Subject: uncrewed patrol boat, 5.5 m

Hello,

We are a start-up that watches harbours and fish farms. We need an uncrewed patrol boat with a 5.5 m hull, steered by its own autopilot or from shore. The first boats must be with users next season; after that we expect 40 a year. Price matters, but this is a middle-priced working boat, not a cheap one.

It travels on a trailer and lives in boathouses, so please keep it under 2.2 m wide, 2.6 m from keel to top and 1,000 kg dry. Some of our harbours nearly dry out: loaded and at rest it may draw 0.4 m at most. No petrol is allowed on the quays.

It carries 300 kg of payload, dry and below deck, at 25 knots, and has energy for five hours at full power. It must also keep watch for four hours with the propulsion off. It has to steer when stopped and when going astern, and swimmers must never meet anything that turns.

Our users have chosen the sensors, all 24 V. The day and night camera turret has four M6 holes on 220 x 60 mm. The radar is a 488 mm dome with four M8 holes on 141.5 x 233 mm. The turret needs a clear view all round from at least 1.6 m above the water, and steady pictures.

The engine or motor must be cut within two seconds when someone presses stop or the controls fail. The boat must not sink with any one compartment flooded, and it needs navigation lights to the collision regulations. It works in salt water and short, steep chop, and people will stand on its deck to service it.

How you build it, and with whom, is up to you.

Regards,
Head of operations

The designer's answer:

**1. Weights and loads**

The dry boat is estimated at 860 kg. With 300 kg of payload and about 155 kg of fuel it weighs some 1,315 kg. I assume 32 kPa on the bottom in a slam, 5 g on everything carried, and 5 kPa on the deck for people and green water.

**2. Diesel, with the propeller inside the hull**

- Batteries lose. Five hours at 110 kW is 550 kWh, or about 3.7 t at 150 Wh/kg.
- A diesel burns about 24 kg/h at that power. The tank is 434 x 1,134 x 374 mm inside, 184 litres, which lasts about six hours.
- An open propeller loses too. Even a 200 mm one under the keel would bring the estimated 0.33 m draught to 0.53 m, and swimmers could touch it.
- So a waterjet with a 200 mm impeller draws through a grate with gaps of 30 to 33 mm. Its 112 mm outlet passes 255 l/s at 26 m/s. At 25 knots (12.9 m/s) the thrust is 1,025 x 0.255 x 13.1 = 3.4 kN, 27% of the loaded weight. I expect the hull to ask 15 to 20%.

The engine drives the jet directly at 4,000 rpm. Going astern is left to the jet, so there is no gearbox.

**3. A hull of welded sheet**

A glassfibre hull needs a plug and a mould before the first boat, and each change of shape goes back to them. Laser-cut aluminium needs neither, which suits early boats and 40 a year. Each skin plate is flat or rolled about one direction only.

The bottom is 4 mm with 18 degrees of deadrise; the sides are 3 mm. Three watertight bulkheads make four compartments. The hull's sheet is 5052-H32, which resists salt water and folds to a tight radius. The price is strength: welding softens it to a yield of about 90 MPa. Left undivided, the bottom panel beside the tank, 307 mm wide, would see p b²/2t² = 0.032 x 307²/32 = 94 MPa. In the bow, where bulkhead and frame stand 447 mm apart, the same sum gives 200 MPa, so both would yield. A floor midway in the bow and a stiffener along the middle of each panel beside the tank cut the spans to 222 and 153 mm, which leaves 49 and 23 MPa for about 4 kg. Under the payload the floors stand 287 mm apart and the bottom sees 82 MPa, too near yield to trust untested; a flat bar midway between them, not in the model yet, would leave 20 MPa.

**4. A bonded deck with hatches over the work**

Tank, foam, batteries and boxes go in while the hull is open, so the deck can't be welded on over them. It is bonded to ledges 42 and 45 mm wide. Ahead of the engine bay, two folded carlings in each of the next two bays, 90 mm deep, carry it between bulkheads: 5 kPa on a 568 mm strip over 1,455 mm gives 750 N m, and 11.3 cm³ of section gives about 66 MPa.

Six hatches reach the jet, tank, batteries, boxes and payload. The engine cover leaves 552 mm clear for an engine 514 mm wide over its mounts. The tank is 440 mm wide and its hatch 326 mm clear, so it stays for the boat's life.

**5. Thrust and shaft**

One A356 sand casting carries both the pump's seat and the thrust bearing's pilot. They are bored in line; two separate seats welded into the hull would be pulled out of line. Two angular contact bearings, 40 x 90 mm, take the thrust, estimated at 10.8 kN at full power. The 316 shaft is 40 mm, and 30 mm at its keyed seats: 16 x 310 N m/(π x 30³) = 58 MPa, before the keyway's notch. Doubled there, it is still under the 180 MPa or so at which cold-drawn 316 yields in shear; fatigue has to be worked out. The stator, venturi and nozzle are investment cast, for their vanes and lugs.

**6. Steering and going astern**

A nozzle swings 27 degrees each way. A bucket drops over it and splits the stream between two scoops, forward and outward. The nozzle shares the stream between them, so the boat also steers astern and at rest.

- Nozzle: 3 kN on a 115 mm tiller gives 307 N m at full helm, about 295 after the link's angle. The water asks an estimated 232.
- Bucket: 2.5 kN on 125 mm gives about 250 N m or more over its swing. The stream asks an estimated 230 with the engine held to 2,200 rpm. With under a tenth in hand, it needs a stronger actuator or a lower limit.

Both are electric screw actuators inside the transom. Their brakes hold without power, and there is no oil system to bleed.

**7. One closed mast**

Separate poles would leave cables outside and could cross the cameras' view. One tapered column of two folded 3 mm halves keeps the rising cables inside and puts the turret on top. Its head and the radar bracket lean forward 5 degrees, to be level under way. Eight rubber dampers separate column and base. Turret, dome camera and radar bring their own motors and bearings.

The side lights stand on a shelf low on the mast's front. Up beside the radio they would be only 0.48 m below the masthead light, where the rules ask 1 m. Here the middles of the lights are 1,961 and 935 mm above the keel, so 1,026 mm apart.

**8. Power, cables and stopping**

A 12 V battery starts the engine. Two 24 V, 50 Ah batteries feed the rest: 100 Ah at a mean 17 A is 5.9 hours. A 20 A charger keeps up while the engine runs.

Stop button, radio stop, fire switch and a computer watchdog lie in series. Any of them opens the contactor and the engine's run signal. Cables cross bulkheads in sealed ten-way plates, and the radar's cable bends at no less than 100 mm.

**Making**

- Hull, deck and mast: aluminium sheet, laser cut, folded or rolled, welded, painted.
- Tank and boxes: the same, left unpainted.
- Large castings: sand or investment cast, then machined.
- Shaft, bearing housing and bushes: turned.
- Gaskets: cut from sheet.
- Bought: engine, impeller, actuators, batteries, pumps, sensors, latches.

**Assembly and service**

1. Weld the hull in a cradle.
2. Fit the intake casting and slide the shaft in from aft. Fit bearings and seals from ahead, then build the pump over the tail.
3. Hang the nozzle, fit the actuators, then hang the bucket.
4. Lower the engine; fit foam, tank, batteries and boxes.
5. Bond the deck; screw on the engine cover and air housings.
6. Build the mast on a bench, bolt it down, plug it in and prove every stop path.

A hand hole above the estimated waterline leans toward the jet hatch and lets weed be cleared afloat.

**Check against the brief**

- Hull 5.5 m: met; jet and lowered bucket reach about 0.68 m further aft.
- Width 2.2 m: met, 1.92 m.
- Height 2.6 m: met, 2.32 m.
- Dry mass 1,000 kg: met on the 860 kg estimate, without the cage; weigh the first boat.
- Draught 0.4 m: to be tested; estimated 0.33 m.
- 300 kg payload: floor and lashing slots provided; the port hatch is 356 x 716 mm clear. Strength in a slam to be tested, and dryness under a hose.
- 25 knots loaded: to be tested with the cage and a closer grate on.
- Five hours at full power: met by calculation, about six.
- Four hours' watch: met by calculation, 5.9.
- No petrol: met.
- Nothing that turns within a swimmer's reach: missed for the nozzle and bucket, which swing in the open. The impeller lies between grate and stator, but a hand passes the grate and could meet it 0.23 m behind, where ISO 13857 asks 0.85 m: missed until the bars stand closer, at a cost in flow to be worked out. Reach from aft is to be tested. A fixed cage on the transom must enclose nozzle and bucket through their whole swing; its gaps, and the thrust it costs ahead and astern, have to be worked out and tested.
- Steering at rest and astern: to be tested through the cage.
- Camera height 1.6 m: met, about 1.89 m at the estimated draught, with nothing higher beside it.
- Sensor patterns and 24 V: met, M6 on 220 x 60 mm and M8 on 141.5 x 233 mm.
- Steady pictures: to be tested.
- Stop in two seconds: to be tested.
- One compartment flooded: to be tested. The two middle bays hold over 2 m³ against 1.3 t, but with the engine bay flooded and no payload the boat will hang by the stern. Its trim has to be worked out, and foam added aft to keep the deck vents above water.
- Navigation lights: met under way. The masthead light is 1.03 m above the side lights, where the rules ask 1 m, and nothing on deck hides them. Anchored in a harbour, the boat also needs an all-round white light, which the model lacks.
- People on deck: carlings hold, at 66 MPa against a yield of about 90; the 3 mm sheet between them is to be tested.
- Chop: to be tested with strain gauges on the bottom panels, first of all under the payload.
- Salt water: paint and anodes protect the aluminium near the stainless parts; to be tested.
- Autopilot and steering from shore: to be tested.
- Price: not costed.
- Next season, then 40 a year: not shown; lead times and welding hours have to be worked out.

**Not yet fit for swimmers**

The model that follows still lacks the cage and the closer grate, and this holds up its release.

design.py (build123d, millimetres) builds the pieces and their assembly, and ends with product, the parts list, where each made piece names the folder of its shop programs. Its other words: bodies: what moves as one, the first standing still; joins: how the copies of a body hold; joints: a tree, each at 0 in the pose drawn; loops: pins that close a linkage; cables: drawn only; order: each copy with the way it comes from, and how far; show: about six seconds of the product at work; yearly: how many are made in a year; spec: the ratings, loads, sizes and flows of such a product; drives: what moves each axis; tools: tool points with their payload; balances: it walks, flies, swims or balances. Part 1 of 6:

FILE: design.py
"""Uncrewed patrol boat, 5.5 m: welded aluminium hull, diesel and waterjet, sensor mast.

x to starboard, y forward from the transom, z up from the keel.
"""
import functools
import math

from build123d import *


def sin(a):
    return math.sin(math.radians(a))


def cos(a):
    return math.cos(math.radians(a))


def tan(a):
    return math.tan(math.radians(a))


def circle(pcd, count, first=0):
    return [(pcd / 2 * cos(first + 360 * k / count), pcd / 2 * sin(first + 360 * k / count)) for k in range(count)]


def corners(x, y):
    return [(x, y), (-x, y), (-x, -y), (x, -y)]


def at(point, way=(0, 0, 1), x=None):
    """A place whose z points along way."""
    return Plane(point, x_dir=x, z_dir=way).location


SIDES = (1, -1)  # starboard, port
STARBOARD, PORT, AHEAD, AFT, UP, DOWN = (1, 0, 0), (-1, 0, 0), (0, 1, 0), (0, -1, 0), (0, 0, 1), (0, 0, -1)
CLEAR = {4: 4.5, 5: 5.5, 6: 6.6, 8: 9, 10: 11, 12: 13.5}  # clearance holes by thread
PITCH = {3: 0.5, 4: 0.7, 5: 0.8, 6: 1, 8: 1.25, 10: 1.5, 12: 1.75}
CLINCH_HOLE, STANDOFF_HOLE, COUNTERSINK_D = {4: 5.4, 5: 6.4, 6: 8.7}, 4.2, 18
PIPE_WALL = 3
PRESS = 0.08  # on the diameter, for bushes, seals and plugs
SEAL_T, SEAL_GAP = 1, 0.85  # flat gaskets, free and bolted down
BEND = 1.5  # inside bend radius, in thicknesses
EDGE_BREAK = 0.5  # on the large plates' cut edges that hands and lines meet and no weld covers

# ---- hull lines, to the inside of the plating
BOTTOM_T, SIDE_T, DECK_T, WEB_T, TRANSOM_T = 4, 3, 3, 3, 8
DECK = 720
UNDER = DECK - DECK_T
KEEL, DEADRISE = 4, 18
PAD_RISE, PAD_END = 56, 3000  # flat keel pad for the intake
FOREFOOT, FOREFOOT_SWEEP = 3680, 0.55
FOREFOOT_ROLLS = [(4500, 15, 30), (750, 50, 1500)]  # radius, angle, flat after it
KNUCKLE = (955, 675)  # half beam and height at the transom
KNUCKLE_FALL, KNUCKLE_LEAN = 0.6, 5.5
FLARE, STEM_RAKE = 9, 17
SHOULDER = 1990  # where the sides begin to draw in
SIDE_ROLLS = [(21500, 6.2, 30), (1500, 60, 1500)]
FOREDECK, FOREDECK_CREST = 4520, 4550
FOREDECK_ROLLS = [(900, 7.5, 2000)]
BOTTOM_RULING = Vector(cos(DEADRISE), -FOREFOOT_SWEEP, sin(DEADRISE)).normalized()
SIDE_RULING = Vector(sin(FLARE), tan(STEM_RAKE), cos(FLARE)).normalized()
KNUCKLE_PLANE = Plane((KNUCKLE[0], 0, KNUCKLE[1]), z_dir=(-tan(KNUCKLE_LEAN), tan(KNUCKLE_FALL), 1))
BEVEL_RULING = SIDE_RULING - KNUCKLE_PLANE.z_dir * 2 * SIDE_RULING.dot(KNUCKLE_PLANE.z_dir)
PAD_PLANE = Plane((0, 0, KEEL + PAD_RISE), STARBOARD, (0, PAD_RISE, PAD_END))
OUTLETS = {-1: [(1490, 545)], 1: [(1644, 545), (3198, 545), (116, 545)]}  # bilge outlets, y and z
SKIN_FITTING_D = 20

# ---- framing
ENGINE_BULKHEAD, MID_BULKHEAD, BOW_BULKHEAD = 1600, 3058, 4500
LEDGE_W = 42
ENGINE_FRAME, MID_FRAME, BOW_FRAME, FRAME_T = 800, 2270, 4950, 6  # under 100 MPa at 32 kPa of slamming
FRAME_EDGE = [(620, 315), (790, 420)]
FLOORS, FOREFOOT_FLOOR_TOP = (3345, 3630, 3920, 4210), 345  # close enough for 32 kPa of slamming
BOW_FLOOR, BOW_FLOOR_TOP = 4725, 460  # midway between bulkhead and frame: 49 MPa in the bottom at 32 kPa
GUNWALE_W, GUNWALE_T = 45, 4
TRANSOM_ANGLE = (40, 4, 1770)  # leg, wall, length
DECK_GIRDER_X, DECK_GIRDER = 330, (40, 80, 4)  # width, depth, wall: 60 MPa under 5 kPa on the deck
PANEL_Y, PANEL_T, PANEL_LAP = (405, 780), 4, 55
GIRDER_T, ENGINE_BED, TANK_BED = 5, 200, 170
ENGINE_GIRDER, TANK_GIRDER = (200, 290, ENGINE_BED), (150, 270, TANK_BED)  # web, edge of the flange, top
STIFFENER_X, STIFFENER_H, STIFFENER_T = (450, 680), 60, 5
TANK_STIFFENER_X = 300  # halves the panel beside the tank: 23 MPa at 32 kPa
LIMBER_D, LIMBER_END, LIMBERS = 30, 60, 4  # in each stiffener
POST_X, POST_DEPTH, POST_T, TRANSOM_BEAM_Z, TRANSOM_BEAM_DEPTH = 214, 80, 8, 412, 60  # frame the actuators' seats
CARLING_X, CARLING = 262, (22, 40, 90, 4)  # top flange, bottom flange, depth, wall: 66 MPa under 5 kPa, with no help from the deck
BEAM_H, BEAM_T, BAY_BEAM_Y, MIDDLE_BEAM_Y = 60, 5, 3935, 3500
SHELF_Z, SHELF_X, SHELF_W, SHELF_LIP = 300, 570, 460, 45
BEARER_X, BEARER = 140, (50, 6)  # under the batteries' ends: 28 MPa in a 5 g slam
PAYLOAD_W, LASHINGS = 1340, [(x, y) for x in (-500, -170, 170) for y in (3290, 3520, 3740)]
FENCE_AT, FENCE = (215, 3270), (480, 80, 6)
PUMP_PAD, PUMP_WING = (180, 84, 6), 50
PUMP_Y = (1530, 1780, 3170)  # the engine bay's suction foot, and the pumps of the next two bays
STERN_PUMP_AT, SUCTION_PUMP_AT, STERN_PAD = (156, 385, 78), (-156, 410, 178), (72, 116, 8)  # both under the jet hatch: one serves the engine bay under way, the other at rest
SUCTION_H, SUCTION_TAILS, FOOT_TAIL = 190, [(50, s * 22, 35) for s in SIDES], 60
PUMP_HOLES, PUMP_OUTLET, PUMP_H = [(48, 0), (-48, 0)], (-34, 28), 110
DRAINS, DRAIN_UP = {0: (110, -110), ENGINE_BULKHEAD: (60,), MID_BULKHEAD: (0,), BOW_BULKHEAD: (0,)}, 20
BOW_EYE_T, BOW_EYE_L, BOW_EYE_Z = 10, 240, 400

# ---- deck
HATCHES = {  # width, length, latches as x, y and the way that the cam points
    "Jet": (370, 1200, [(s * 100, y, 90 - 90 * s) for y in (-305, 305) for s in SIDES]),
    "Tank": (370, 780, [(s * 100, 0, 90 - 90 * s) for s in SIDES]),
    "Battery": (490, 690, [(0, s * 260, 90 * s) for s in SIDES]),
    "Bay": (400, 760, [(0, s * 316, 90 * s) for s in SIDES] + [(s * 115, 0, 90 - 90 * s) for s in SIDES]),
}
COVER_W, COVER_L, COVER_Y = 600, 1390, 845
HATCH_AT = {"Tank": [(0, 2075)], "Battery": [(s * 560, 2675) for s in SIDES], "Bay": [(s * 515, 3510) for s in SIDES]}
LID_T, LID_R, LID_GAP = 4, 30, 4
RIB_H, RIB_T, RIB_PLAY, RIB_PILOT, RIB_LEAD = 45, 5, 1.5, 14, 20  # the ribs' ends locate the lid in its landing
RIBS = {  # two ribs along each lid and two across it, so far off its middle
    "Jet": (("Long", 55), ("Narrow cross", 450)),
    "Tank": (("Middle", 55), ("Narrow cross", 300)),
    "Battery": (("Short", 150), ("Wide cross", 215)),
    "Bay": (("Bay", 66), ("Bay cross", 250)),  # the end latches' short cams turn between the ribs
}
LANDING_T, LANDING_OUT, LANDING_IN = 5, 25, 22
GASKET_T, GASKET_SQUEEZE, GASKET_IN = 6, 2, 11  # soft foam, 0.3 N a mm of seal
COVER_FRAME_T, COVER_FRAME_IN, COVER_THREAD, COVER_DRILL = 12, 24, 8.3, 9.6  # the holes are blind
GROOVE_W, GROOVE_DEPTH, GROOVE_IN, FOAM_SEAL = 8, 2.7, 16.5, (6, 4)  # screwed lids bear on metal, and a foam seal lies inside their screws
COVER_HOLES = [(s * 292, 220 * k) for s in SIDES for k in range(-3, 4)] + [(x, s * 687) for s in SIDES for x in (-110, 110)]
LATCH_D, LATCH_HOLE, LATCH_DEPTH = 62, 48, 26
CAM_INSETS = {"Latch cam": 85, "Short cam": 64}  # from the latch to the lid's edge
CAM_W, CAM_T = 22, 8
MOORING_RINGS = [(s * 797, 125) for s in SIDES]
DECK_PORTS = [(s * 500, 305) for s in SIDES]
FILLER_AT = (-175, 2545)  # over the tank
VENT_AT, VENT_H, VENT_NECK_AT, VENT_LINE_Z, VENT_GLAND_D = (150, 3180), 140, (150, 2960), 681, 32  # ahead of the mast
MUSHROOMS = [(s * 540, 1750) for s in SIDES]  # air the bay of tank and batteries
BREATHER_AT, BREATHER_D, BREATHER_AF, BREATHER_THREAD = (-190, 650), 32, 40, 10  # the payload bay breathes through the mid bulkhead; M32 x 1.5
FILLER_D = 48
SATCOM_AT, SATCOM_SIZE = (-555, 4030), (170, 150, 78)
SATCOM_HOLES = corners(60, 50)
SMALL_ANTENNA_AT, BOW_ANTENNA_AT = (555, 4030), (115, 4430)
STOP_AERIAL_AT = (215, 4030)

# ---- air housings, starboard; z from the deck
HOUSING_T, HOUSING_GAP = 3, 2
HOUSING_X, HOUSING_Y = (318, 862), (505, 1445)
HOUSING_LEAN = {"inner": 6, "outer": 19, "aft": 49, "front": 3}
HOUSING_H, HOUSING_FALL = 197, 3.2
WINDOW_Y, WINDOW_UP, WINDOW = 1192, 82, (360, 100)
GRILLE_T = 6
GRILLE_HOLES = corners(189, 45)
KNOB_UP, KNOB_Y = 82, {"inner": (840, 1415), "outer": (840, 1340)}
CLEAT_W, CLEAT_T, CLEAT_H, CLEAT_FOOT = 40, 10, 105, 90
TRACKER_AT, PUCK_OFFSET = {1: (435, 820), -1: (-415, 820)}, -68
BAFFLE_X, BAFFLE_Y, BAFFLE_GAP, WEIR_X, WEIR_H = 410, (900, 1420), 45, 470, 100
AIR_AT, COAMING_D, COAMING_H = (640, 1130), 200, 110
BLOWER_HOLES, BLOWER_L = corners(100, 100), 85
DECK_GLAND_AT = (555, 760)

# ---- mast; y from its middle, z from the deck
MAST_Y, MAST_T = 2890, 3
BASE = (410, 310, 8)
BASE_HOLES = corners(185, 125) + corners(185, 40)
BASE_SEAL = (290, 90)  # the base bears on the deck, and a foam seal rings the cables' slot; the bolts outside it are bedded
BACKING = (2 * CARLING_X - 16, 310, 15)  # reaches from carling to carling
DAMPER_D, DAMPER_H = 36, 35
DAMPERS = corners(135, 100) + corners(45, 100)
FOOT_T = 10
FOOT_Z = BASE[2] + DAMPER_H + FOOT_T
COLUMN_X, COLUMN_Y = 152, 117  # half sizes inside, at the foot
COLUMN_TAPER, AFT_RAKE, FRONT_RAKE = 2.9, 6.2, 10
FRONT_FLANGE = 30  # the two halves are butt welded behind the front, and the seams ground flush
TRIM = 5  # head plate and radar bracket lean forward, to be level under way
HEAD = Plane((0, -158, 1228), STARBOARD, (0, sin(TRIM), cos(TRIM)))
HEAD_D, HEAD_T = 250, 8
TURRET_HOLES = corners(110, 30)
STERN_LIGHT_AT, STERN_LIGHT = (92, -122), (64, 50, 40)
MASTHEAD_LIGHT_AT, MASTHEAD_DROP = (0, 165), 45  # ahead of the turret and over the radome
RADAR = Plane((0, 292, 928), STARBOARD, HEAD.z_dir)
RADAR_HOLES = corners(141.5 / 2, 233 / 2)
BRACKET_T, BRACKET_W, BRACKET_END, BRACKET_DEPTH = 4, 192, 140, (55, 32)
HORN_HOLES = [(s * 25, -215) for s in SIDES]
HORN_DROP, HORN_BACK, RADAR_SOCKET = 145, -249, 58
SPREADER_Z, SPREADER_Y, SPREADER_W, SPREADER_TIP, SPREADER_T = 735, -105, 110, 350, 6
GUSSET_END, GUSSET_DEPTH, LIGHT_STUD = 350, (100, 4), 18
SIDE_LIGHT_X, RADIO_X, RADIO_SIZE = 245, -265, (130, 110, 55)  # the lights stand outboard of the stop aerial, which would cross the starboard one
LIGHT_SHELF_Y, LIGHT_SHELF_Z, LIGHT_SHELF = 128, 196, (550, 26, 40, 5)  # 1.03 m under the masthead light; length, reach ahead of the lights' middle, depth, wall
RADIO_HOLES = [(s * 45, 0) for s in SIDES]
ROD_ANTENNAS = corners(56, 46)
DOME_Z, DOME_HOLES = 1098, circle(160, 3, 90)
SIDE_PORT_D, FRONT_PORT_D, PORT_DROP, RADIO_LEAD = 16, 30, 25, 28  # for cables
STOP_AT, STOP_HOLES = (-14, 182), [(0, s * 26) for s in SIDES]
BLANK_Z, BLANK_D = 790, 48  # a plugged hole in each side, above the spreader
RISER_H, TURRET_BASE_H, TURRET_TILT_H, TURRET_R = 54, 62, 265, 100
RADOME_D, RADOME_H, RADOME_SEAM = 488, 220, 72
DOME_D, DOME_H, BUBBLE_R = 192, 88, 66

# ---- waterjet; "aft" sizes run from the transom's outer face
JET_Z, JET_D = 220, 200
RAMP, ROOF_R, DUCT_T, DRAFT = 28, 400, 8, 1.5
DUCT_SECTIONS = [(0, JET_D, JET_D, 99), (10, 195, 198, 80), (19, 186, 196, 42), (RAMP, 180, 194, 12)]  # angle along the roof, width, height, corner radius
DUCT = DUCT_SECTIONS[-1][1]
LIP_Y, LIP_D, TOE_Y, TOE_W = 165, 12, 602, 20  # along the keel pad
LIP_ROOM, LIP_ROOM_H, GRATE_FLAT = 2, 6, 4  # lip and grate stand clear of the housing's mouth, which stays as cast
BLOCK_X, BLOCK_Y, BLOCK_T = 124, (134, 658), 8
SOLE_X, SOLE_Y, SOLE_T = 122, (140, 654), 14
SOLE_HOLES = [(s * 110, y) for s in SIDES for y in range(160, 641, 80)] + [(s * 37, y) for y in (640, 148) for s in SIDES]  # all round the mouth, set in sealant; the aft pair is tapped through the duct's floor
GRATE_X, GRATE_T, GRATE_H = (-54, -18, 18, 54), 6, 28
TUBE_D, TUBE_BORE, TUBE_Y, TUBE_RIB = 70, 48, 215, 16
BEARING_FACE, BOSS_T, PILOT_D, PILOT_L = 442, 14, 60, 12
HAND_Y, HAND_L, HAND_BORE, HAND_FLANGE_D, HAND_T = 110, 232, 104, 156, 12  # the hand hole leans forward from the shaft, toward the jet hatch, and opens above the waterline
HAND_HOLES, HAND_FLAT = circle(138, 4, 45), 13
SEAT_L, SEAT_IN, SEAT_HOLE, SEAT_RIM_D = 25, 6, 276, 268
SEAL_LEAD, SEAL_LEAD_ANGLE = 2.5, 30  # where a rubber seal is pushed on
SEAL_PLATE_D, SEAL_PLATE_T, SEAL_RING_T, SEAL_EAR_D, SEAL_PLATE_PLAY = 296, 10, 4, 24, 0.4
SEAL_HOLES, SEAL_HOLE_D, SEAL_BOSS = circle(312, 8, 22.5), 10, (20, 20, 13)  # the plate floats 2 mm each way; the boss's diameter, length and thread
TRANSOM_SEAL, SEAL_REBATE, SEAL_WASHER = (266, 5), 6.6, (17, 6.4, 3)  # the O-ring is squeezed by a fifth; DIN 7349, thick enough to bridge the hole
FLANGE_D, FLANGE_T, BARREL_D, SPIGOT_D, SPIGOT_L, SPIGOT_PLAY = 272, 14, 224, 208, 5, 0.1
TIE_HOLES, TIE_L, TIE_DEPTH = circle(246, 4, 45), 300, 18
CASING_L, STATOR_L, RECESS_L = 130, 116, SPIGOT_L + 0.2
STATOR_AFT = SEAT_L + CASING_L
VENTURI_AFT = STATOR_AFT + STATOR_L
WEAR_RING_L, RING_SCREW_Z = 115, 114
HUB_D, HUB_L, HUB_WALL, HUB_BOSS_D, TAIL_CONE_L = 100, 92, 7, 48, 85
HUB_FLOOR = 9  # no thicker than the boss's wall as cast, which feeds it as it freezes
VANES, VANE_T, VANE_NOSE, VANE_BEND, VANE_TAIL = 7, 5, 8, 52, 88  # the nose's middle, the length that turns the water, the trailing edge
VANE_SECTIONS = [(40, 60), (103, 38)]  # distance from the axis and angle at the nose: 260 N m into 255 l/s arrive at 61 degrees at the hub and 43 at the tip
VANE_TURNS = [360 * (k + 0.5) / VANES for k in range(VANES)]  # one vane stands upright
CUTLESS = (22, 32, 60)  # bore, outside, length
JOURNAL_PLAY = 0.12  # on the diameter, once the bush is pressed in
IMPELLER_AFT, IMPELLER_L = 38, 102
SHAFT_D, SEAT_SHAFT_D, NUT_D, NUT_PITCH, JOURNAL_END = 40, 30, 25, 1.5, 222
KEY = (8, 7, 63)  # DIN 6885 A
KEY_SEAT_W = KEY[0] - 0.03  # P9
KEY_DEPTH, IMPELLER_KEY_AFT, HUB_KEY_Y = 4, 88, 577
BEARING_Y, BEARING = 490, (40, 90, 46)  # two 7308 B: 2,200 hours under the 10.8 kN of full power, 10,000 at 3,200 rpm
COLLAR_D, COLLAR_L, ABUTMENT_D = 50, 6, 78  # a 7308 B asks 49 at least inside, and 81 at most outside
BEARING_BODY_D, BEARING_HOLES, CAP_T = 128, circle(108, 4, 45), 12
CAP_SPIGOT_L = 3  # enters the bearings' bore, and centres the lip seal on the shaft
FACE_SEAL_D, FACE_SEAL_Y, LIP_SEAL, PILOT_SEAL = 58, 446, (COLLAR_D, 65, 8), (56, 2.5)
WEEP_D, WEEP_Y = 8, 468  # what passes the face seal drains to the bilge, short of the bearings
HUB_Y, HUB_END, HUB_FLANGE_D, HUB_FLANGE_T = BEARING_Y + BEARING[2], 613, 124, 14
HUB_HOLES, HUB_SPIGOT, DRIVE_FLANGE_T = circle(104, 4, 45), (60, 3), 12  # the same at the flywheel
OUTLET_D, VENTURI_WALL, CONE_END = 112, 7, 385
CAST_STOCK, CAST_BLEND, SAND_BLEND = 1, 3, 4
NOZZLE_AFT, NOZZLE_MOUTH, NOZZLE_L, NOZZLE_SWING = 400, 12, 120, 27
NOZZLE_BORES, EAR_Z, LUG_W = (152, 124), 92, 36
ARM_T, BUSH_FLANGE, BUSH_PROUD, PIVOT_D, BUSH_D, PIVOT_PLAY = 16, 2, 1.5, 18, 22, 0.5
SLEEVE_FOOT, SLEEVE_BORE = (26, 2), 10.2  # clamped with 20 kN, the foot stays down to 75 N m; the worst pivot has 48
BUSH_PLAY = 0.2  # once it is pressed in; the sea swells 0.04 of it away
PIVOT_WASHER = (30, 10.5, 2.5)  # ISO 7093
BUSHED = BUSH_FLANGE + PIVOT_PLAY / 2
TILLER_X, TILLER_Z, TILLER_T, TILLER_BOSS, TILLER_BLEND = 115, 150, 22, 22, 8
TILLER_WEB_T, TILLER_WEB_END, NOZZLE_WALL, NOZZLE_RIM_L, EAR_ROOT = 14, 108, 8, 26, 46  # a web carries the tiller's bending into the whole length of the cone
BUCKET_AFT, BUCKET_X, BUCKET_PAD_T, BUCKET_SWING = 320, 147, 20, 70
CHEEK_T, SCOOP_T, SCOOP_R, SCOOP_AFT, SCOOP_PITCH = 8, 4, 120, 192, 15  # each half of the stream leaves 40 degrees outward and 15 down, beside the intake
SCOOP_ARC, SCOOP_FLAT, SCOOP_SPAN = (40, 150), 12, (-160, 10)
SCOOP_PLATE, SCOOP_EAR = (226, 240, 324), (140, 172, 150)  # half width, front, back; inside, outside, front
DISC_ANODE, CHEEK_ANODE_AT = (40, 14), (85, -45)
ANODE_LUG, ANODE_LUG_T = (112, 135), 16  # radius and angle of the nozzle's own anode, away from the tiller
LEVER = 125
LINK_T, LINK_W, STEERING_LINK, BUCKET_LINK = 8, 34, 200, 130
ROD_D, ROD_FLAT, ACTUATOR_L, ACTUATOR_Y = 25, 4, 330, TRANSOM_T + SEAL_GAP
ACTUATOR_HOLES = circle(58, 4, 45)
GLAND_D, GLAND_L, GLAND_RING_T, GLAND_HOLE, WIPER, WIPER_SQUEEZE = 72, 19, 3, 36, (33, 6), 0.5
STEERING_ROD = (TILLER_X, JET_Z + TILLER_Z - ROD_FLAT)
CHEEK_X = BUCKET_X + SLEEVE_FOOT[1] + BUSHED
BUCKET_ROD = (-(CHEEK_X + CHEEK_T - ROD_FLAT), JET_Z + 108)
LEVER_PIN = (BUCKET_AFT - LEVER * sin(BUCKET_SWING / 2), JET_Z + LEVER * cos(BUCKET_SWING / 2))
STEERING_EYE = NOZZLE_AFT - STEERING_LINK
BUCKET_EYE = LEVER_PIN[0] - math.sqrt(BUCKET_LINK**2 - (BUCKET_ROD[1] - LEVER_PIN[1]) ** 2)
STEERING_STROKE, BUCKET_STROKE = (-55, 55), (-3, 147)

# ---- engine and its services
ENGINE_Y = 790
MOUNTS = [(s * 232, y) for s in SIDES for y in (930, 1350)]
MOUNT_BOLT, MOUNT_H, ENGINE_FOOT_T, MOUNT_PAD = 50, 75, 15, (70, 140, 15)
MOUNT_Z = ENGINE_BED + MOUNT_PAD[2]
GUARD_Y, GUARD_L, GUARD_X, GUARD_TOP, GUARD_T = 670, 220, 110, 310, 2
GUARD_HOLES = [(s * 228, GUARD_Y + y) for s in SIDES for y in (-80, 80)]
EXHAUST_AT, EXHAUST_D, HOSE_D, HOSE_LAP = (-415, 510), 76, 88, 52
EXHAUST_FLANGE_D, EXHAUST_HOLES, EXHAUST_TUBE_L = 132, circle(112, 4, 45), 70
TURBINE, RISER_PEAK, RISER_R = Vector(-140, 885, 510), Vector(-140, 815, 690), 60  # the riser's crest is 250 over the waterline, ahead of the water injection
MUFFLER_AT, MUFFLER_D, MUFFLER_H, GOOSENECK_Z = Vector(-395, 425, 240), 230, 160, 660
MUFFLER_HOLES, MUFFLER_END = corners(105, 105), 190
FALL = (MUFFLER_AT + (30, 20, 120) - RISER_PEAK).normalized()
RISER_L, FALL_HOSE_L = 185, 260  # down the fall: to the riser's end, and the hose from there into the waterlock
SEACOCK_AT, SEACOCK_H = (385, 290), 140
SERVICE_Y, SERVICE_Z = (455, 728, 592), 590  # strainer, separator, extinguisher
BRACKET_HOLES = [(s * 30, 0) for s in SIDES]
ANODES, ANODE_HOLES, ANODE_PAD_T = [(s * 400, 240) for s in SIDES], [(s * 55, 0) for s in SIDES], 12
TANK, TANK_T, TANK_Y = (440, 1140, 380), 3, 1870  # leaves a well for the bilge pump under the hatch
TANK_BAFFLE_Y, TANK_PAD_T, TANK_CHOCK_L = (370, 730), 3, 520
TANK_Z = TANK_BED + TANK_PAD_T
NECK_D, VENT_D, NECK_L, NECK_BEAD = 38, 16, 50, 0.8
FUEL_HOSE_WALL, FUEL_HOSE_L, FITTING_TAIL = 4, 130, (25, 60)  # ISO 7840 hose
SENDER_Y, SENDER_D, SENDER_BORE, SENDER_HOLES, SENDER_PAD_T = 470, 94, 50, circle(76, 4, 45), 8
STRAP_T, STRAP_W, STRAP_FOOT, STRAP_PAD_L, TANK_STRAP_Y = 3, 40, 40, 300, (2100, 2780)
FOAM, FOAM_Z, FOAM_GAP = (240, 600, 300), 335, 10  # the blocks stand off the plating, so that it dries
FOAM_Y = [y - FOAM[1] / 2 for y in (ENGINE_FRAME, MID_FRAME)]

# ---- electrics
BATTERY, CHOCK = (330, 173, 215), (300, 15, 25)  # BCI group 31
BATTERY_PITCH = BATTERY[1] + CHOCK[2] + 4
BATTERY_Y = [2664 + k * BATTERY_PITCH for k in (-1, 0, 1)]
POSTS, POST_H, FUSE = [(s * 130, 55) for s in SIDES], 22, 30
SWITCHES, SWITCH, SWITCH_HOLES = [(-500, 2312), (-440, 3018)], (66, 72), [(s * 45, 0) for s in SIDES]  # starter and house
BOX, BOX_T, BOX_LID_T, BOX_RIM_T, BOX_RIM_OUT = (300, 450, 140), 2, 3, 6, 16
BOX_X, BOX_Y = 500, {"Power": 2620, "Control": 3510}
BOX_FEET, BOX_DAMPER_H = corners(122, 200), 20
COLD_PLATE_T = 10
BOX_Z = {"Power": SHELF_Z + BOX_DAMPER_H + BOX_T, "Control": SHELF_Z + COLD_PLATE_T + SEAL_GAP + BOX_T}
BOX_LID_HOLES = corners(159, 215) + [(s * 159, 0) for s in SIDES] + [(0, s * 234) for s in SIDES]
ENTRY_CUT, ENTRY_WAYS, ENTRY_PITCH, ENTRY_UP = (232, 28), 10, 22, 63
LANE_Z, FUEL_Z, ALOFT_Z = BOX_Z["Power"] + ENTRY_UP, 590, 615
RADAR_BEND, RADAR_LANE = 100, (235, 595)  # the least inside radius of the radar's cable; where it rises, and the height at which it crosses the bay
BULKHEAD_ENTRIES = {ENGINE_BULKHEAD: [(BOX_X, LANE_Z), (-BOX_X, LANE_Z), (0, FUEL_Z)], MID_BULKHEAD: [(BOX_X, LANE_Z), (0, ALOFT_Z)], BOW_BULKHEAD: []}
STRIP_OUT, STRIP_IN, SOCKET_DEPTH = 6, 16, 4
LIGHT_WAYS, SUPPLY_WAYS = {k: 15 for k in range(ENTRY_WAYS)}, {0: 15, 1: 15, 2: 15, 3: 15, 5: 22, 7: 22, 9: 22}  # way: diameter of its socket
CHARGER_AT, CHARGER, CHARGER_HOLES = (730, 2620), (80, 190, 65), [(0, s * 110) for s in SIDES]  # on the shelf, which takes its 72 W to the hull
UNITS = {  # box, middle, size
    "Contactor": ("Power", (90, -110), (66, 66, 72)),
    "Fuse block": ("Power", (-10, 85), (90, 120, 42)),
    "CAN hub": ("Power", (92, 20), (50, 110, 30)),
    "Branch fuses": ("Power", (92, 130), (50, 80, 36)),
    "Computer": ("Control", (76, -90), (124, 190, 70)),
    "Autopilot": ("Control", (92, 55), (90, 56, 32)),
    "Modem": ("Control", (8, 100), (62, 130, 44)),
    "Stop receiver": ("Control", (85, 140), (56, 90, 30)),
    "Ethernet switch": ("Control", (-62, 20), (60, 160, 50)),
    "Distributor": ("Control", (-50, -130), (100, 80, 40)),
}
UNIT_SCREW = 20  # from the unit's middle, along its length
BOARD, BOARD_AT, BOARD_HOLES, STANDOFF_H = (100, 110, 1.6), (-10, -75), corners(45, 50), 10


# ================================================================ features


def rod(d, start, end, mode=Mode.ADD):
    way = Vector(end) - Vector(start)
    add(Solid.make_cylinder(d / 2, way.length, Plane(start, z_dir=way)), mode=mode)


def holes(d, points, z0, z1, plane=Plane.XY):
    """Holes through the points of a plane, from z0 to z1 along its normal."""
    add([Solid.make_cylinder(d / 2, abs(z1 - z0), Plane(plane.from_local_coords((x, y, min(z0, z1))), z_dir=plane.z_dir)) for x, y in points], mode=Mode.SUBTRACT)


def block(x, y, z, r=0, mode=Mode.ADD):
    """A block between the pairs x, y and z, with its edges rounded by r."""
    solid = Solid.make_box(x[1] - x[0], y[1] - y[0], z[1] - z[0], Plane((x[0], y[0], z[0])))
    add(solid.fillet(r, solid.edges()) if r else solid, mode=mode)


def slab(width, length, z0, z1, r, mode=Mode.ADD, plane=Plane.XY):
    """A rectangle with round corners, from z0 to z1."""
    with BuildSketch(plane.offset(z0)) as sketch:
        RectangleRounded(width, length, r)
    extrude(sketch.sketch, z1 - z0, dir=plane.z_dir, mode=mode)


def turned(*profile, rounds=(), mode=Mode.ADD):
    """Revolves corners (radius, z) about z; rounds: pairs of a corner's number and its radius."""
    with BuildSketch(Plane.XZ) as sketch:
        Polygon(*profile, align=None)
        for k, radius in rounds:
            fillet(sketch.vertices().sort_by_distance(profile[k])[0], radius)
    revolve(sketch.sketch, Axis.Z, mode=mode)


def tube(outside, bore, z0, z1, mode=Mode.ADD):
    turned((bore / 2, z0), (outside / 2, z0), (outside / 2, z1), (bore / 2, z1), mode=mode)


def prism(points, plane, z0, z1, mode=Mode.ADD):
    with BuildSketch(plane.offset(z0)) as sketch:
        Polygon(*points, align=None)
    extrude(sketch.sketch, z1 - z0, dir=plane.z_dir, mode=mode)


def bent(points, t, plane, z0, z1, radius=None):
    """Sheet of thickness t that is folded along these corners of its middle line."""
    with BuildSketch(plane.offset(z0)) as sketch:
        with BuildLine():
            FilletPolyline(*points, radius=(radius or BEND * t) + t / 2)
        trace(line_width=t)
    extrude(sketch.sketch, z1 - z0, dir=plane.z_dir)


def folded(base, leaves, t, outward, slit=0.3):
    """Sheet that lies outside a flat base and its leaves. base: corners; leaves: {k: far corners of the leaf on the side from corner k}."""
    base, radius, solids, folds = [Vector(p) for p in base], BEND * t, [], []
    flat = Face(Wire.make_polygon(base))
    normal, middle = flat.normal_at() * math.copysign(1, flat.normal_at().dot(Vector(outward))), flat.center()
    for k, far in leaves.items():
        a, b, far = base[k], base[(k + 1) % len(base)], [Vector(p) for p in far]
        along = (b - a).normalized()
        out, down = ((p - along * p.dot(along)).normalized() for p in (a - middle, far[0] - a))
        angle = out.get_angle(down)
        back = radius * tan(angle / 2)
        flat = flat.split(Plane(a - out * back, z_dir=-out))
        leaf = Face(Wire.make_polygon([a + along * slit, far[0] + along * slit, far[1] - along * slit, b - along * slit])).split(Plane(a + down * back, z_dir=down))
        solids.append(Solid.extrude(leaf, (normal * cos(angle) + out * sin(angle)) * t))
        root = leaf.edges().sort_by(Axis(a, down))[0]
        folds.append((a - out * back, b - out * back, along, out, angle, sorted((Vector(v) - a).dot(along) for v in root.vertices())))
    for a, b, along, out, angle, root in folds:
        side = sorted((Vector(v) - a).dot(along) for v in flat.vertices() if abs((Vector(v) - a).dot(out)) < 1e-4)
        start, end = a + along * (max(side[0], root[0]) + 1), a + along * (min(side[-1], root[-1]) - 1)
        solids.append(Solid.revolve(Face(Wire.make_polygon([start, end, end + normal * t, start + normal * t])), angle, Axis(a - normal * radius, normal.cross(out))))
    add([Solid.extrude(flat, normal * t), *solids])


def blend(radius, where):
    """Fillets the inside corners of a casting, where the test holds for their middle."""
    solid, normals = solids()[0], {}
    for face in solid.faces():
        for edge in face.edges().filter_by(lambda e: where(e @ 0.5)):
            normals.setdefault(edge, []).append(face.normal_at(edge @ 0.5))
    fillet([edge for edge, n in normals.items() if n[0].dot(n[-1]) < 0.9 and solid.is_inside(edge @ 0.5 + (n[0] - n[-1]) * 0.1)], radius)


def piped(d, points, radius, mode=Mode.ADD):
    """A round bar along these corners, bent to that radius."""
    with BuildLine(mode=Mode.PRIVATE) as path:
        FilletPolyline(*points, radius=radius)
    with BuildSketch(Plane(points[0], z_dir=Vector(points[1]) - Vector(points[0])), mode=Mode.PRIVATE) as section:
        Circle(d / 2)
    sweep(section.sketch, path.wire(), mode=mode)


def mirrored(part):
    with BuildPart() as other:
        add(part)
        mirror(about=Plane.YZ, mode=Mode.REPLACE)
    return other.part


def across(y):
    """The plane of a station: x to starboard, y up, normal aft."""
    return Plane.XZ.offset(-y)


# ================================================================ hull


def rolled_wall(start, ruling, inward, rolls):
    """All that lies inside a plate which runs flat up to start and is then rolled about its ruling."""
    ruling = Vector(ruling)
    ahead = (Vector(AHEAD) - ruling * ruling.Y).normalized()
    with BuildPart() as wall:
        with BuildSketch(Plane(start, ahead, ruling * math.copysign(1, ruling.cross(ahead).dot(Vector(inward))))):
            with BuildLine():
                edge = Line((-7000, 0), (0, 0))
                for radius, angle, flat in rolls:
                    edge = JernArc(edge @ 1, edge % 1, radius, angle)
                    edge = Line(edge @ 1, edge @ 1 + (edge % 1) * flat)
                Polyline(edge @ 1, ((edge @ 1).X, 6000), (-7000, 6000), (-7000, 0))
            make_face()
        extrude(amount=5000, both=True)
    return wall.part


@functools.cache
def half_form():
    """The starboard half of the room inside the plating."""
    knuckle = (KNUCKLE[0], SHOULDER, KNUCKLE[1])
    side = rolled_wall(knuckle, SIDE_RULING, PORT, SIDE_ROLLS)
    bottom = rolled_wall((0, FOREFOOT, KEEL), BOTTOM_RULING, UP, FOREFOOT_ROLLS)
    deck = rolled_wall((0, FOREDECK_CREST, UNDER), STARBOARD, DOWN, FOREDECK_ROLLS)
    with BuildPart() as form:
        Box(1100, 6000, 900, align=Align.MIN)
        for wall in (side, side.mirror(KNUCKLE_PLANE), bottom, deck):
            add(wall, mode=Mode.INTERSECT)
        split(bisect_by=PAD_PLANE)
    return form.part.solid()


@functools.cache
def whole_form():
    return half_form().fuse(half_form().mirror(Plane.YZ)).clean().solid()


def plating(ruling, facing, form=None):
    """The faces of the form that one plate covers."""
    return Shell([f for f in (form or half_form()).faces() if abs(f.normal_at().dot(Vector(ruling))) < 1e-5 and f.normal_at().dot(Vector(facing)) > 0.05])


@functools.cache
def station(y, t):
    """The outline of a frame that stands from y to y + t."""
    aft, fore = (across(s).to_local_coords(whole_form().intersect(Face.make_rect(4000, 4000, across(s))).face()) for s in (max(y, 0.01), y + t))
    return aft.intersect(fore).face()


@functools.cache
def deck_outline():
    return whole_form().faces().filter_by(Plane.XY).sort_by(Axis.Z)[-1].translate((0, 0, -UNDER))


def half_beam(y):
    return deck_outline().intersect(Edge.make_line((0, y, 0), (2000, y, 0))).edge().length


def bottom_z(x):
    return KEEL + abs(x) * tan(DEADRISE)


def on_bottom(x, y):
    return Plane((x, y, bottom_z(x)), AHEAD, (-math.copysign(sin(DEADRISE), x), 0, cos(DEADRISE)))


@functools.cache
def on_side(side, y, z):
    """The plane on the inside of a side plate, its normal outward."""
    point, normal = plating(SIDE_RULING, STARBOARD).find_intersection_points(Axis((0, y, z), STARBOARD))[0]
    return Plane((side * point.X, point.Y, point.Z), z_dir=(side * normal.X, normal.Y, normal.Z))


@functools.cache
def bottom_plate():
    return Solid.thicken(plating(BOTTOM_RULING, DOWN), BOTTOM_T)


@functools.cache
def side_plate():
    return Solid.thicken(plating(SIDE_RULING, STARBOARD), SIDE_T)


def make_starboard_bottom():
    with BuildPart() as part:
        add(bottom_plate())
        holes(33.5, [(0, 0)], -10, 5, on_bottom(*SEACOCK_AT))
    return part.part


def make_port_bottom():
    return mirrored(bottom_plate())


def hull_side(side):
    with BuildPart() as part:
        add(side_plate() if side > 0 else side_plate().mirror(Plane.YZ))
        for y, z in OUTLETS[side]:
            holes(SKIN_FITTING_D + 0.5, [(0, 0)], -5, 10, on_side(side, y, z))
    return part.part


def make_starboard_side():
    return hull_side(1)


def make_port_side():
    return hull_side(-1)


@functools.cache
def bevel_plate():
    return Solid.thicken(plating(BEVEL_RULING, STARBOARD), SIDE_T)


BEVEL_LEAN = FLARE + 2 * KNUCKLE_LEAN
SHEER_BREAK = (SIDE_T * cos(BEVEL_LEAN) + EDGE_BREAK * sin(BEVEL_LEAN), UNDER + SIDE_T * sin(BEVEL_LEAN) - EDGE_BREAK * cos(BEVEL_LEAN), 45 - BEVEL_LEAN)  # its foot, out from the deck's edge and high, and its slope


def sheer():
    """The deck's starboard edge, from the transom to the foredeck's crest."""
    return Wire([edge for edge in deck_outline().edges() if edge.center().X > 1])


def make_starboard_bevel():  # its upper edge is broken beside the deck, where no weld covers it
    out, z, slope = SHEER_BREAK
    stern = sheer().vertices().sort_by(Axis.Y)[0]
    with BuildPart() as part:
        add(bevel_plate())
        with BuildSketch(across(0)) as corner:
            with Locations((stern.X + out, z)):
                Polygon((1, -tan(slope)), (1, 2 * tan(slope)), (-2, 2 * tan(slope)), align=None)
        sweep(corner.sketch, sheer(), mode=Mode.SUBTRACT)
    return part.part


def make_port_bevel():
    return mirrored(make_starboard_bevel())


def make_foredeck():
    with BuildPart() as part:
        add(Solid.thicken(plating(STARBOARD, UP, whole_form().split(across(FOREDECK), Keep.BOTTOM)), DECK_T))
    return part.part


def block_outline(mode=Mode.ADD):
    with Locations((0, sum(BLOCK_Y) / 2)):
        RectangleRounded(2 * BLOCK_X, BLOCK_Y[1] - BLOCK_Y[0], 10, mode=mode)


def make_keel_pad():
    half, length = PAD_RISE / tan(DEADRISE), math.hypot(PAD_END, PAD_RISE)
    tip = 3 / half  # the point is left to the weld
    with BuildPart() as part:
        with BuildSketch(PAD_PLANE):
            Polygon((-half, 0), (half, 0), (half * tip, length * (1 - tip)), (-half * tip, length * (1 - tip)), align=None)
            block_outline(Mode.SUBTRACT)
        extrude(amount=-BOTTOM_T)
    return part.part


def drains(y):
    """Where the plugs sit in the transom or a bulkhead, as low as their nuts allow."""
    return [(x, station(y, 32).bounding_box().min.Y + DRAIN_UP) for x in DRAINS[y]]


def make_transom():
    with BuildPart() as part:
        with BuildSketch(across(0)):
            add(station(0, TRANSOM_T))
            for place, d, bolts in (((0, JET_Z), SEAT_HOLE, SEAL_HOLES), (STEERING_ROD, GLAND_HOLE, ACTUATOR_HOLES), (BUCKET_ROD, GLAND_HOLE, ACTUATOR_HOLES), (EXHAUST_AT, EXHAUST_D + 1, EXHAUST_HOLES),
                                    *((drain, SKIN_FITTING_D + 0.5, []) for drain in drains(0))):
                with Locations(place):
                    Circle(d / 2, mode=Mode.SUBTRACT)
                    if bolts:
                        with Locations(*bolts):
                            Circle(CLEAR[6] / 2, mode=Mode.SUBTRACT)
        extrude(amount=-TRANSOM_T)
    return part.part


def make_anode_pad():  # takes the anode's screws, so that none pierces the transom
    with BuildPart() as part:
        slab(150, 64, 0, ANODE_PAD_T, 10)
        holes(8, ANODE_HOLES, 0, ANODE_PAD_T)
    return part.part


def make_transom_post():  # from an engine girder to the deck
    (leg, wall, _), y = TRANSOM_ANGLE, TRANSOM_T
    top, notch = UNDER - wall, UNDER - leg - 1
    with BuildPart() as part:
        prism([(y, ENGINE_BED), (y + POST_DEPTH, ENGINE_BED), (y + POST_DEPTH, TRANSOM_BEAM_Z + 40), (y + leg, top), (y + wall, top), (y + wall, notch), (y, notch)], Plane.YZ, -POST_T / 2, POST_T / 2)
    return part.part


def make_transom_beam():  # between the posts, over the actuators
    return flat_bar(2 * POST_X, TRANSOM_BEAM_DEPTH, POST_T)


def make_seal_boss():  # takes a screw of the seal plate in a blind hole, so that none leads water in
    d, length, thread = SEAL_BOSS
    with BuildPart() as part:
        rod(d, (0, 0, -length), (0, 0, 0))
        holes(6, [(0, 0)], -thread, 0)
        holes(5, [(0, 0)], -thread - 2, 0)
    return part.part


def make_transom_angle():
    leg, wall, length = TRANSOM_ANGLE
    with BuildPart() as part:
        prism([(0, 0), (leg, 0), (leg, wall), (wall, wall), (wall, leg), (0, leg)], Plane.XY, -length / 2, length / 2)
    return part.part


def make_gunwale():  # the ledge that the deck is bonded to
    with BuildPart() as part:
        with BuildSketch():
            add(deck_outline())
            add(deck_outline().translate((-GUNWALE_W, 0, 0)), mode=Mode.SUBTRACT)
            with Locations((0, TRANSOM_T)):
                Rectangle(2000, BOW_BULKHEAD + WEB_T + LEDGE_W - TRANSOM_T, align=Align.MIN, mode=Mode.INTERSECT)
        extrude(amount=GUNWALE_T / 2, both=True)
    return part.part


def bulkhead(y):  # watertight: it reaches the deck, and is notched round the gunwales
    edge = half_beam(y + WEB_T) - GUNWALE_W
    with BuildPart() as part:
        with BuildSketch(across(y)):
            add(station(y, WEB_T))
            with Locations(*[(s * (edge + GUNWALE_W), UNDER) for s in SIDES]):
                Rectangle(2 * GUNWALE_W, 2 * GUNWALE_T, mode=Mode.SUBTRACT)
            for place in BULKHEAD_ENTRIES[y]:
                with Locations(place):
                    RectangleRounded(*ENTRY_CUT, 6, mode=Mode.SUBTRACT)
            with Locations(*drains(y)):
                Circle(SKIN_FITTING_D / 2 + 0.25, mode=Mode.SUBTRACT)
            if y == MID_BULKHEAD:
                with Locations((VENT_AT[0], VENT_LINE_Z)):
                    Circle(VENT_GLAND_D / 2 + 0.25, mode=Mode.SUBTRACT)
                with Locations(BREATHER_AT):
                    Circle(BREATHER_D / 2 + 0.25, mode=Mode.SUBTRACT)
        extrude(amount=-WEB_T)
    return part.part


def make_engine_bulkhead():
    return bulkhead(ENGINE_BULKHEAD)


def make_mid_bulkhead():
    return bulkhead(MID_BULKHEAD)


def make_bow_bulkhead():
    return bulkhead(BOW_BULKHEAD)


def ledge(y):  # on a bulkhead, from gunwale to gunwale; the deck is bonded to it
    with BuildPart() as part:
        with BuildSketch():
            with Locations((0, y + WEB_T)):
                Rectangle(2000, LEDGE_W, align=(Align.CENTER, Align.MIN))
            for side in SIDES:
                add(deck_outline().translate((side * GUNWALE_W, 0, 0)), mode=Mode.INTERSECT)
        extrude(amount=GUNWALE_T)
    return part.part


def make_engine_ledge():
    return ledge(ENGINE_BULKHEAD)


def make_mid_ledge():
    return ledge(MID_BULKHEAD)


def make_bow_ledge():  # lies under the seam of deck and foredeck
    return ledge(BOW_BULKHEAD)


def deck_girder(side):  # beside the engine cover, from the transom to the bulkhead
    (width, depth, t), (leg, wall, _) = DECK_GIRDER, TRANSOM_ANGLE
    web, edge = side * (DECK_GIRDER_X + t / 2), side * (DECK_GIRDER_X + width)
    with BuildPart() as part:
        bent([(edge, UNDER - t / 2), (web, UNDER - t / 2), (web, UNDER - depth + t / 2), (edge, UNDER - depth + t / 2)], t, across(0), -ENGINE_BULKHEAD, -TRANSOM_T)
        for length, drop in ((leg + 1, 3.5 * t), (wall, leg + 1)):  # notched round the transom angle
            block((-500, 500), (0, TRANSOM_T + length), (UNDER - drop, DECK), mode=Mode.SUBTRACT)
    return part.part


def make_starboard_deck_girder():
    return deck_girder(1)


def make_port_deck_girder():
    return deck_girder(-1)


def carling(length):  # a deck girder from bulkhead to bulkhead, the same either way round
    upper, lower, depth, t = CARLING
    web, top, bottom = CARLING_X + t / 2, UNDER - t / 2, UNDER - depth + t / 2
    with BuildPart() as part:
        bent([(CARLING_X + upper, top), (web, top), (web, bottom), (CARLING_X + lower, bottom)], t, across(0), -length / 2, length / 2)
        for end in SIDES:  # notched round the ledge
            block((0, 500), sorted((end * length / 2, end * (length / 2 - LEDGE_W - 1))), (UNDER - 3.5 * t, DECK), mode=Mode.SUBTRACT)
    return part.part


CARLING_SPANS = {"Tank": (ENGINE_BULKHEAD + WEB_T, MID_BULKHEAD), "Bay": (MID_BULKHEAD + WEB_T, BOW_BULKHEAD)}


def make_tank_carling():
    aft, fore = CARLING_SPANS["Tank"]
    return carling(fore - aft)


def make_bay_carling():
    aft, fore = CARLING_SPANS["Bay"]
    return carling(fore - aft)


def beam_root():
    """Corners of a half beam's end inside a carling, from its lower edge up."""
    upper, _, _, t = CARLING
    web, edge, tongue = CARLING_X + t, CARLING_X + upper + 1, UNDER - 3 * t
    return [(web, UNDER - BEAM_H), (web, tongue), (edge, tongue), (edge, UNDER)]


def make_tank_beam():  # from the carling to the head of the mid frame
    (x, z), edge, top = FRAME_EDGE[-1], half_beam(MID_FRAME) - GUNWALE_W, UNDER - GUNWALE_T
    with BuildPart() as part:
        prism([*beam_root(), (edge - 1, UNDER), (edge - 1, top), (edge, top), (x + (edge - x) * (UNDER - BEAM_H - z) / (top - z), UNDER - BEAM_H)], Plane.XY, -BEAM_T / 2, BEAM_T / 2)
    return part.part

def make_bay_beam():  # from the carling under the gunwale to the bevel
    edge, top = half_beam(BAY_BEAM_Y + BEAM_T) - GUNWALE_W - 1, UNDER - GUNWALE_T
    with BuildPart() as part:
        with BuildSketch():
            Polygon(*beam_root(), (edge, UNDER), (edge, top), (1100, top), (1100, UNDER - BEAM_H), align=None)
            add(station(BAY_BEAM_Y, BEAM_T), mode=Mode.INTERSECT)
        extrude(amount=BEAM_T / 2, both=True)
    return part.part


def make_middle_beam():  # between the carlings
    return flat_bar(2 * CARLING_X, BEAM_H, BEAM_T)


PANEL = Plane((DECK_GIRDER_X - PANEL_T, 0, 0), AFT, PORT)  # its x runs aft, and its y up
PANEL_HOLES = [(x - y, SERVICE_Z + z) for y in SERVICE_Y for x, z in BRACKET_HOLES]


def make_service_panel():  # carries what is serviced through the jet hatch, and props the deck girder
    (y0, y1), foot, top = PANEL_Y, bottom_z(DECK_GIRDER_X), UNDER - DECK_GIRDER[1] + PANEL_LAP
    with BuildPart() as part:
        with BuildSketch(PANEL):
            Polygon((-y1, foot), (-y0, foot), (-y0, top), (-y1, top), align=None)
            with Locations((-(y0 + y1) / 2, foot)):
                RectangleRounded(y1 - y0 - 120, 500, 50, mode=Mode.SUBTRACT)
            with Locations(*PANEL_HOLES):
                Circle(CLINCH_HOLE[6] / 2, mode=Mode.SUBTRACT)
        extrude(amount=-PANEL_T)
    return part.part


def half_frame(y, web, flange, bed):  # from the girder round the chine to the gunwale
    inner, seat, top, edge = web + GIRDER_T, bed - GIRDER_T, UNDER - GUNWALE_T, half_beam(y) - GUNWALE_W
    with BuildPart() as part:
        with BuildSketch():
            add(station(y, FRAME_T))
            with BuildLine():
                FilletPolyline((flange + 2, seat), (flange + 30, FRAME_EDGE[0][1]), *FRAME_EDGE, (edge, top), radius=20)
                Polyline((edge, top), (1100, top), (1100, 0), (inner, 0), (inner, seat - 8), (inner + 8, seat), (flange + 2, seat))
            make_face(mode=Mode.INTERSECT)
            for x in STIFFENER_X:
                with Locations(Location((x, bottom_z(x)), DEADRISE)):
                    Rectangle(STIFFENER_T + 0.2, 2 * STIFFENER_H + 1, mode=Mode.SUBTRACT)
                    with Locations((45, 0)):
                        Circle(14, mode=Mode.SUBTRACT)  # limber hole
            with Locations((inner, bottom_z(inner))):
                Circle(20, mode=Mode.SUBTRACT)  # limber hole
        extrude(amount=FRAME_T / 2, both=True)
    return part.part


def make_engine_frame():
    return half_frame(ENGINE_FRAME, *ENGINE_GIRDER)


def make_mid_frame():
    return half_frame(MID_FRAME, *TANK_GIRDER)


def floor_plate(y, top, lightening):
    outline = station(y, WEB_T)
    keel = outline.bounding_box().min.Y
    with BuildPart() as part:
        with BuildSketch(across(y)):
            add(outline)
            Rectangle(3000, 2 * top, mode=Mode.INTERSECT)
            with Locations((0, keel)):
                Circle(25, mode=Mode.SUBTRACT)  # limber hole
            with Locations(*[(x, (keel + top) / 2 + 25) for x in (-lightening * 1.4, 0, lightening * 1.4)]):
                Circle(lightening / 2, mode=Mode.SUBTRACT)
        extrude(amount=-WEB_T)
    return part.part


def make_aft_floor():
    return floor_plate(FLOORS[0], SHELF_Z - WEB_T, 120)


def make_middle_floor():
    return floor_plate(FLOORS[1], SHELF_Z - WEB_T, 120)


def make_forward_floor():
    return floor_plate(FLOORS[2], SHELF_Z - WEB_T, 120)


def make_forefoot_floor():
    return floor_plate(FLOORS[3], FOREFOOT_FLOOR_TOP, 120)


def make_bow_frame():
    return floor_plate(BOW_FRAME, 560, 130)


def make_bow_floor():
    return floor_plate(BOW_FLOOR, BOW_FLOOR_TOP, 120)


def girder(y0, y1, web, flange, bed, bolts):
    x = web + GIRDER_T / 2
    with BuildPart() as part:
        bent([(x, bottom_z(web + GIRDER_T)), (x, bed - GIRDER_T / 2), (flange, bed - GIRDER_T / 2)], GIRDER_T, across(0), -y1, -y0)
        for d, points in bolts:
            holes(d, [p for p in points if p[0] > 0], bed - 10, bed + 1)
        holes(30, [(y, bottom_z(web)) for y in (y0 + 60, y1 - 60)], web - 1, web + 10, Plane.YZ)  # limber holes
    return part.part


MOUNT_BOLTS = [(x, y + s * MOUNT_BOLT) for x, y in MOUNTS for s in SIDES]
TANK_STRAP_BOLTS = [(s * (TANK[0] / 2 + STRAP_FOOT - 12), y) for y in TANK_STRAP_Y for s in SIDES]
MUFFLER_BOLTS = [(MUFFLER_AT.X + x, MUFFLER_AT.Y + y) for x, y in MUFFLER_HOLES]


def make_starboard_engine_girder():
    return girder(TRANSOM_T, ENGINE_BULKHEAD, *ENGINE_GIRDER, [(CLEAR[10], MOUNT_BOLTS), (CLINCH_HOLE[6], GUARD_HOLES)])


def make_port_engine_girder():
    return mirrored(make_starboard_engine_girder())


def make_bed_knee():  # props the girder's flange under an engine mount
    web, flange, bed = ENGINE_GIRDER
    x0, x1, top, limber = web + GIRDER_T, flange - 2, bed - GIRDER_T, 22
    with BuildPart() as part:
        prism([(x0, bottom_z(x0) + limber), (x0 + limber, bottom_z(x0 + limber)), (x1, bottom_z(x1)), (x1, top), (x0 + 10, top), (x0, top - 10)], across(0), -GIRDER_T / 2, GIRDER_T / 2)
    return part.part


def make_mount_pad():  # tapped, so that an engine mount needs no nuts under the girder
    with BuildPart() as part:
        slab(*MOUNT_PAD[:2], 0, MOUNT_PAD[2], 10)
        holes(10, [(0, s * MOUNT_BOLT) for s in SIDES], 0, MOUNT_PAD[2])
    return part.part


def make_muffler_shelf():
    inner, outer, top = -ENGINE_GIRDER[1] + 25, MUFFLER_AT.X - 135, MUFFLER_AT.Z - WEB_T / 2
    with BuildPart() as part:
        bent([(inner, ENGINE_BED), (inner, top), (outer, top), (outer, bottom_z(outer - WEB_T / 2))], WEB_T, across(MUFFLER_AT.Y), -125, 125)
        holes(CLINCH_HOLE[6], MUFFLER_BOLTS, top - 5, top + 5)
    return part.part


def make_starboard_tank_girder():
    return girder(ENGINE_BULKHEAD + WEB_T, MID_BULKHEAD, *TANK_GIRDER, [(CLINCH_HOLE[6], TANK_STRAP_BOLTS)])


def make_port_tank_girder():
    return mirrored(make_starboard_tank_girder())


def flat_bar(length, height, t):
    with BuildPart() as part:
        Box(length, t, height, align=(Align.MIN, Align.CENTER, Align.MIN))
    return part.part


def stiffener(length):  # its limber holes let the bilge water down to the keel
    with BuildPart() as part:
        with BuildSketch(Plane.XZ):
            Rectangle(length, STIFFENER_H, align=Align.MIN)
            with Locations((length / 2, 0)), GridLocations((length - 2 * LIMBER_END) / (LIMBERS - 1), 0, LIMBERS, 1):
                Circle(LIMBER_D / 2, mode=Mode.SUBTRACT)
        extrude(amount=STIFFENER_T / 2, both=True)
    return part.part


def make_aft_stiffener():
    return stiffener(ENGINE_BULKHEAD - TRANSOM_T)


def make_mid_stiffener():
    return stiffener(MID_BULKHEAD - ENGINE_BULKHEAD - WEB_T)


def make_aft_tank_stiffener():  # ends at the mid frame, whose root is too shallow for a slot
    return stiffener(MID_FRAME - ENGINE_BULKHEAD - WEB_T)


def make_forward_tank_stiffener():
    return stiffener(MID_BULKHEAD - MID_FRAME - FRAME_T)


BATTERY_BOLTS = [(-SHELF_X + s * (BATTERY[0] / 2 + STRAP_FOOT - 12), y) for y in BATTERY_Y for s in SIDES]
SWITCH_BOLTS = [(x + dx, y + dy) for x, y in SWITCHES for dx, dy in SWITCH_HOLES]
CHARGER_BOLTS = [(CHARGER_AT[0] + x, CHARGER_AT[1] + y) for x, y in CHARGER_HOLES]
BOX_BOLTS = [(BOX_X + x, BOX_Y["Power"] + y) for x, y in BOX_FEET]


def shelf(side, bolts):
    x0, x1, z = side * SHELF_X - SHELF_W / 2, side * SHELF_X + SHELF_W / 2, SHELF_Z - WEB_T / 2
    with BuildPart() as part:
        bent([(x0, z + SHELF_LIP), (x0, z), (x1, z), (x1, z + SHELF_LIP)], WEB_T, across(0), -MID_BULKHEAD, -MID_FRAME - FRAME_T)
        holes(CLINCH_HOLE[6], bolts, z - 5, z + 5)
    return part.part


def make_bearer():  # under the battery shelf, from the frame to the bulkhead
    return flat_bar(MID_BULKHEAD - MID_FRAME - FRAME_T, *BEARER)


def make_chock():  # keeps the batteries in their places
    return flat_bar(*CHOCK)


def make_tank_chock():  # keeps the tank from sliding fore and aft
    return flat_bar(TANK_CHOCK_L, *CHOCK[1:])


def make_box_shelf():
    return shelf(1, BOX_BOLTS + CHARGER_BOLTS)


def make_battery_shelf():
    return shelf(-1, BATTERY_BOLTS + SWITCH_BOLTS)


def make_payload_floor():
    y0, y1 = MID_BULKHEAD + WEB_T, FLOORS[2] + 20
    with BuildPart() as part:
        with BuildSketch(Plane.XY.offset(SHELF_Z)):
            with Locations((0, (y0 + y1) / 2)):
                RectangleRounded(PAYLOAD_W, y1 - y0, 20)
            with Locations((60, PUMP_Y[2])):
                RectangleRounded(320, 150, 30, mode=Mode.SUBTRACT)  # over the bilge pump
            with Locations(*LASHINGS):
                SlotOverall(40, 12, 90, mode=Mode.SUBTRACT)  # for lashing the payload
        extrude(amount=-WEB_T)
    return part.part


def make_fence():  # keeps the payload off the control box and its plugs
    return flat_bar(*FENCE)


def make_stern_pad():  # a shelf for a pump, on an engine girder's web
    with BuildPart() as part:
        with BuildSketch():
            with Locations((0, ENGINE_GIRDER[0] - STERN_PUMP_AT[0] - STERN_PAD[0] / 2)):
                RectangleRounded(STERN_PAD[1], STERN_PAD[0], 5)
        extrude(amount=STERN_PAD[2])
        holes(5, PUMP_HOLES, 0, STERN_PAD[2])
    return part.part


def make_pump_pad():
    width, length, t = PUMP_PAD
    knee = width / 2 - t / 2 * tan(DEADRISE / 2)
    wing = (knee + PUMP_WING * cos(DEADRISE), t / 2 + PUMP_WING * sin(DEADRISE))  # lies on the bottom plate
    with BuildPart() as part:
        bent([(-wing[0], wing[1]), (-knee, t / 2), (knee, t / 2), wing], t, across(0), -length / 2, length / 2)
        holes(5, PUMP_HOLES, 0, t)
    return part.part


def make_bow_eye():  # follows the stem, on the outer edges of the two bottom plates
    stem = max((e for e in bottom_plate().edges() if e.length > 100 and 0.1 < e.bounding_box().min.X and e.bounding_box().max.X < BOTTOM_T), key=lambda e: e.center().Y)
    middle = min(range(100), key=lambda k: abs(stem.position_at(k / 100).Z - BOW_EYE_Z)) / 100

    def off(along, out):
        share = middle + along / stem.length
        point, way = (Vector(v.Y, v.Z) for v in (stem.position_at(share), stem.tangent_at(share)))
        return point + Vector(way.Y, -way.X).normalized() * math.copysign(out, way.X)

    half = BOW_EYE_L / 2
    with BuildPart() as part:
        with BuildSketch(Plane.YZ):
            with BuildLine():
                ThreePointArc(off(-half, 0), off(0, 0), off(half, 0))
                FilletPolyline(off(half, 0), off(half, 8), off(24, 58), off(-24, 58), off(-half, 8), off(-half, 0), radius=6)
            make_face()
            with Locations(off(0, 30)):
                Circle(12, mode=Mode.SUBTRACT)
        extrude(amount=BOW_EYE_T / 2, both=True)
    return part.part


# ---------------------------------------------------------------- intake

BLOCK_TOP = BLOCK_T - BOTTOM_T  # over the keel pad
SOLE = PAD_PLANE.offset(BLOCK_TOP + SEAL_GAP)
PAD_PROFILE = Plane(PAD_PLANE.origin, PAD_PLANE.y_dir, STARBOARD)  # its x runs forward along the keel pad, and its y up
ALONG_SHAFT = Plane((0, 0, JET_Z), STARBOARD, AHEAD)
HAND_ROOT = Plane((0, HAND_Y, JET_Z), STARBOARD, (0, sin(RAMP), cos(RAMP)))
HAND = HAND_ROOT.offset(HAND_L)
HAND_FOOT = Plane(HAND.from_local_coords((0, HAND_FLAT - HAND_FLANGE_D / 2)), STARBOARD, SOLE.z_dir)
LEAD_STEP = SEAL_LEAD * tan(SEAL_LEAD_ANGLE)
PAD_RAMP = RAMP - math.degrees(math.atan(PAD_RISE / PAD_END))


def mouth(mode):
    with Locations((0, (LIP_Y + TOE_Y + TOE_W) / 2)):
        Rectangle(DUCT, TOE_Y + TOE_W - LIP_Y, mode=mode)
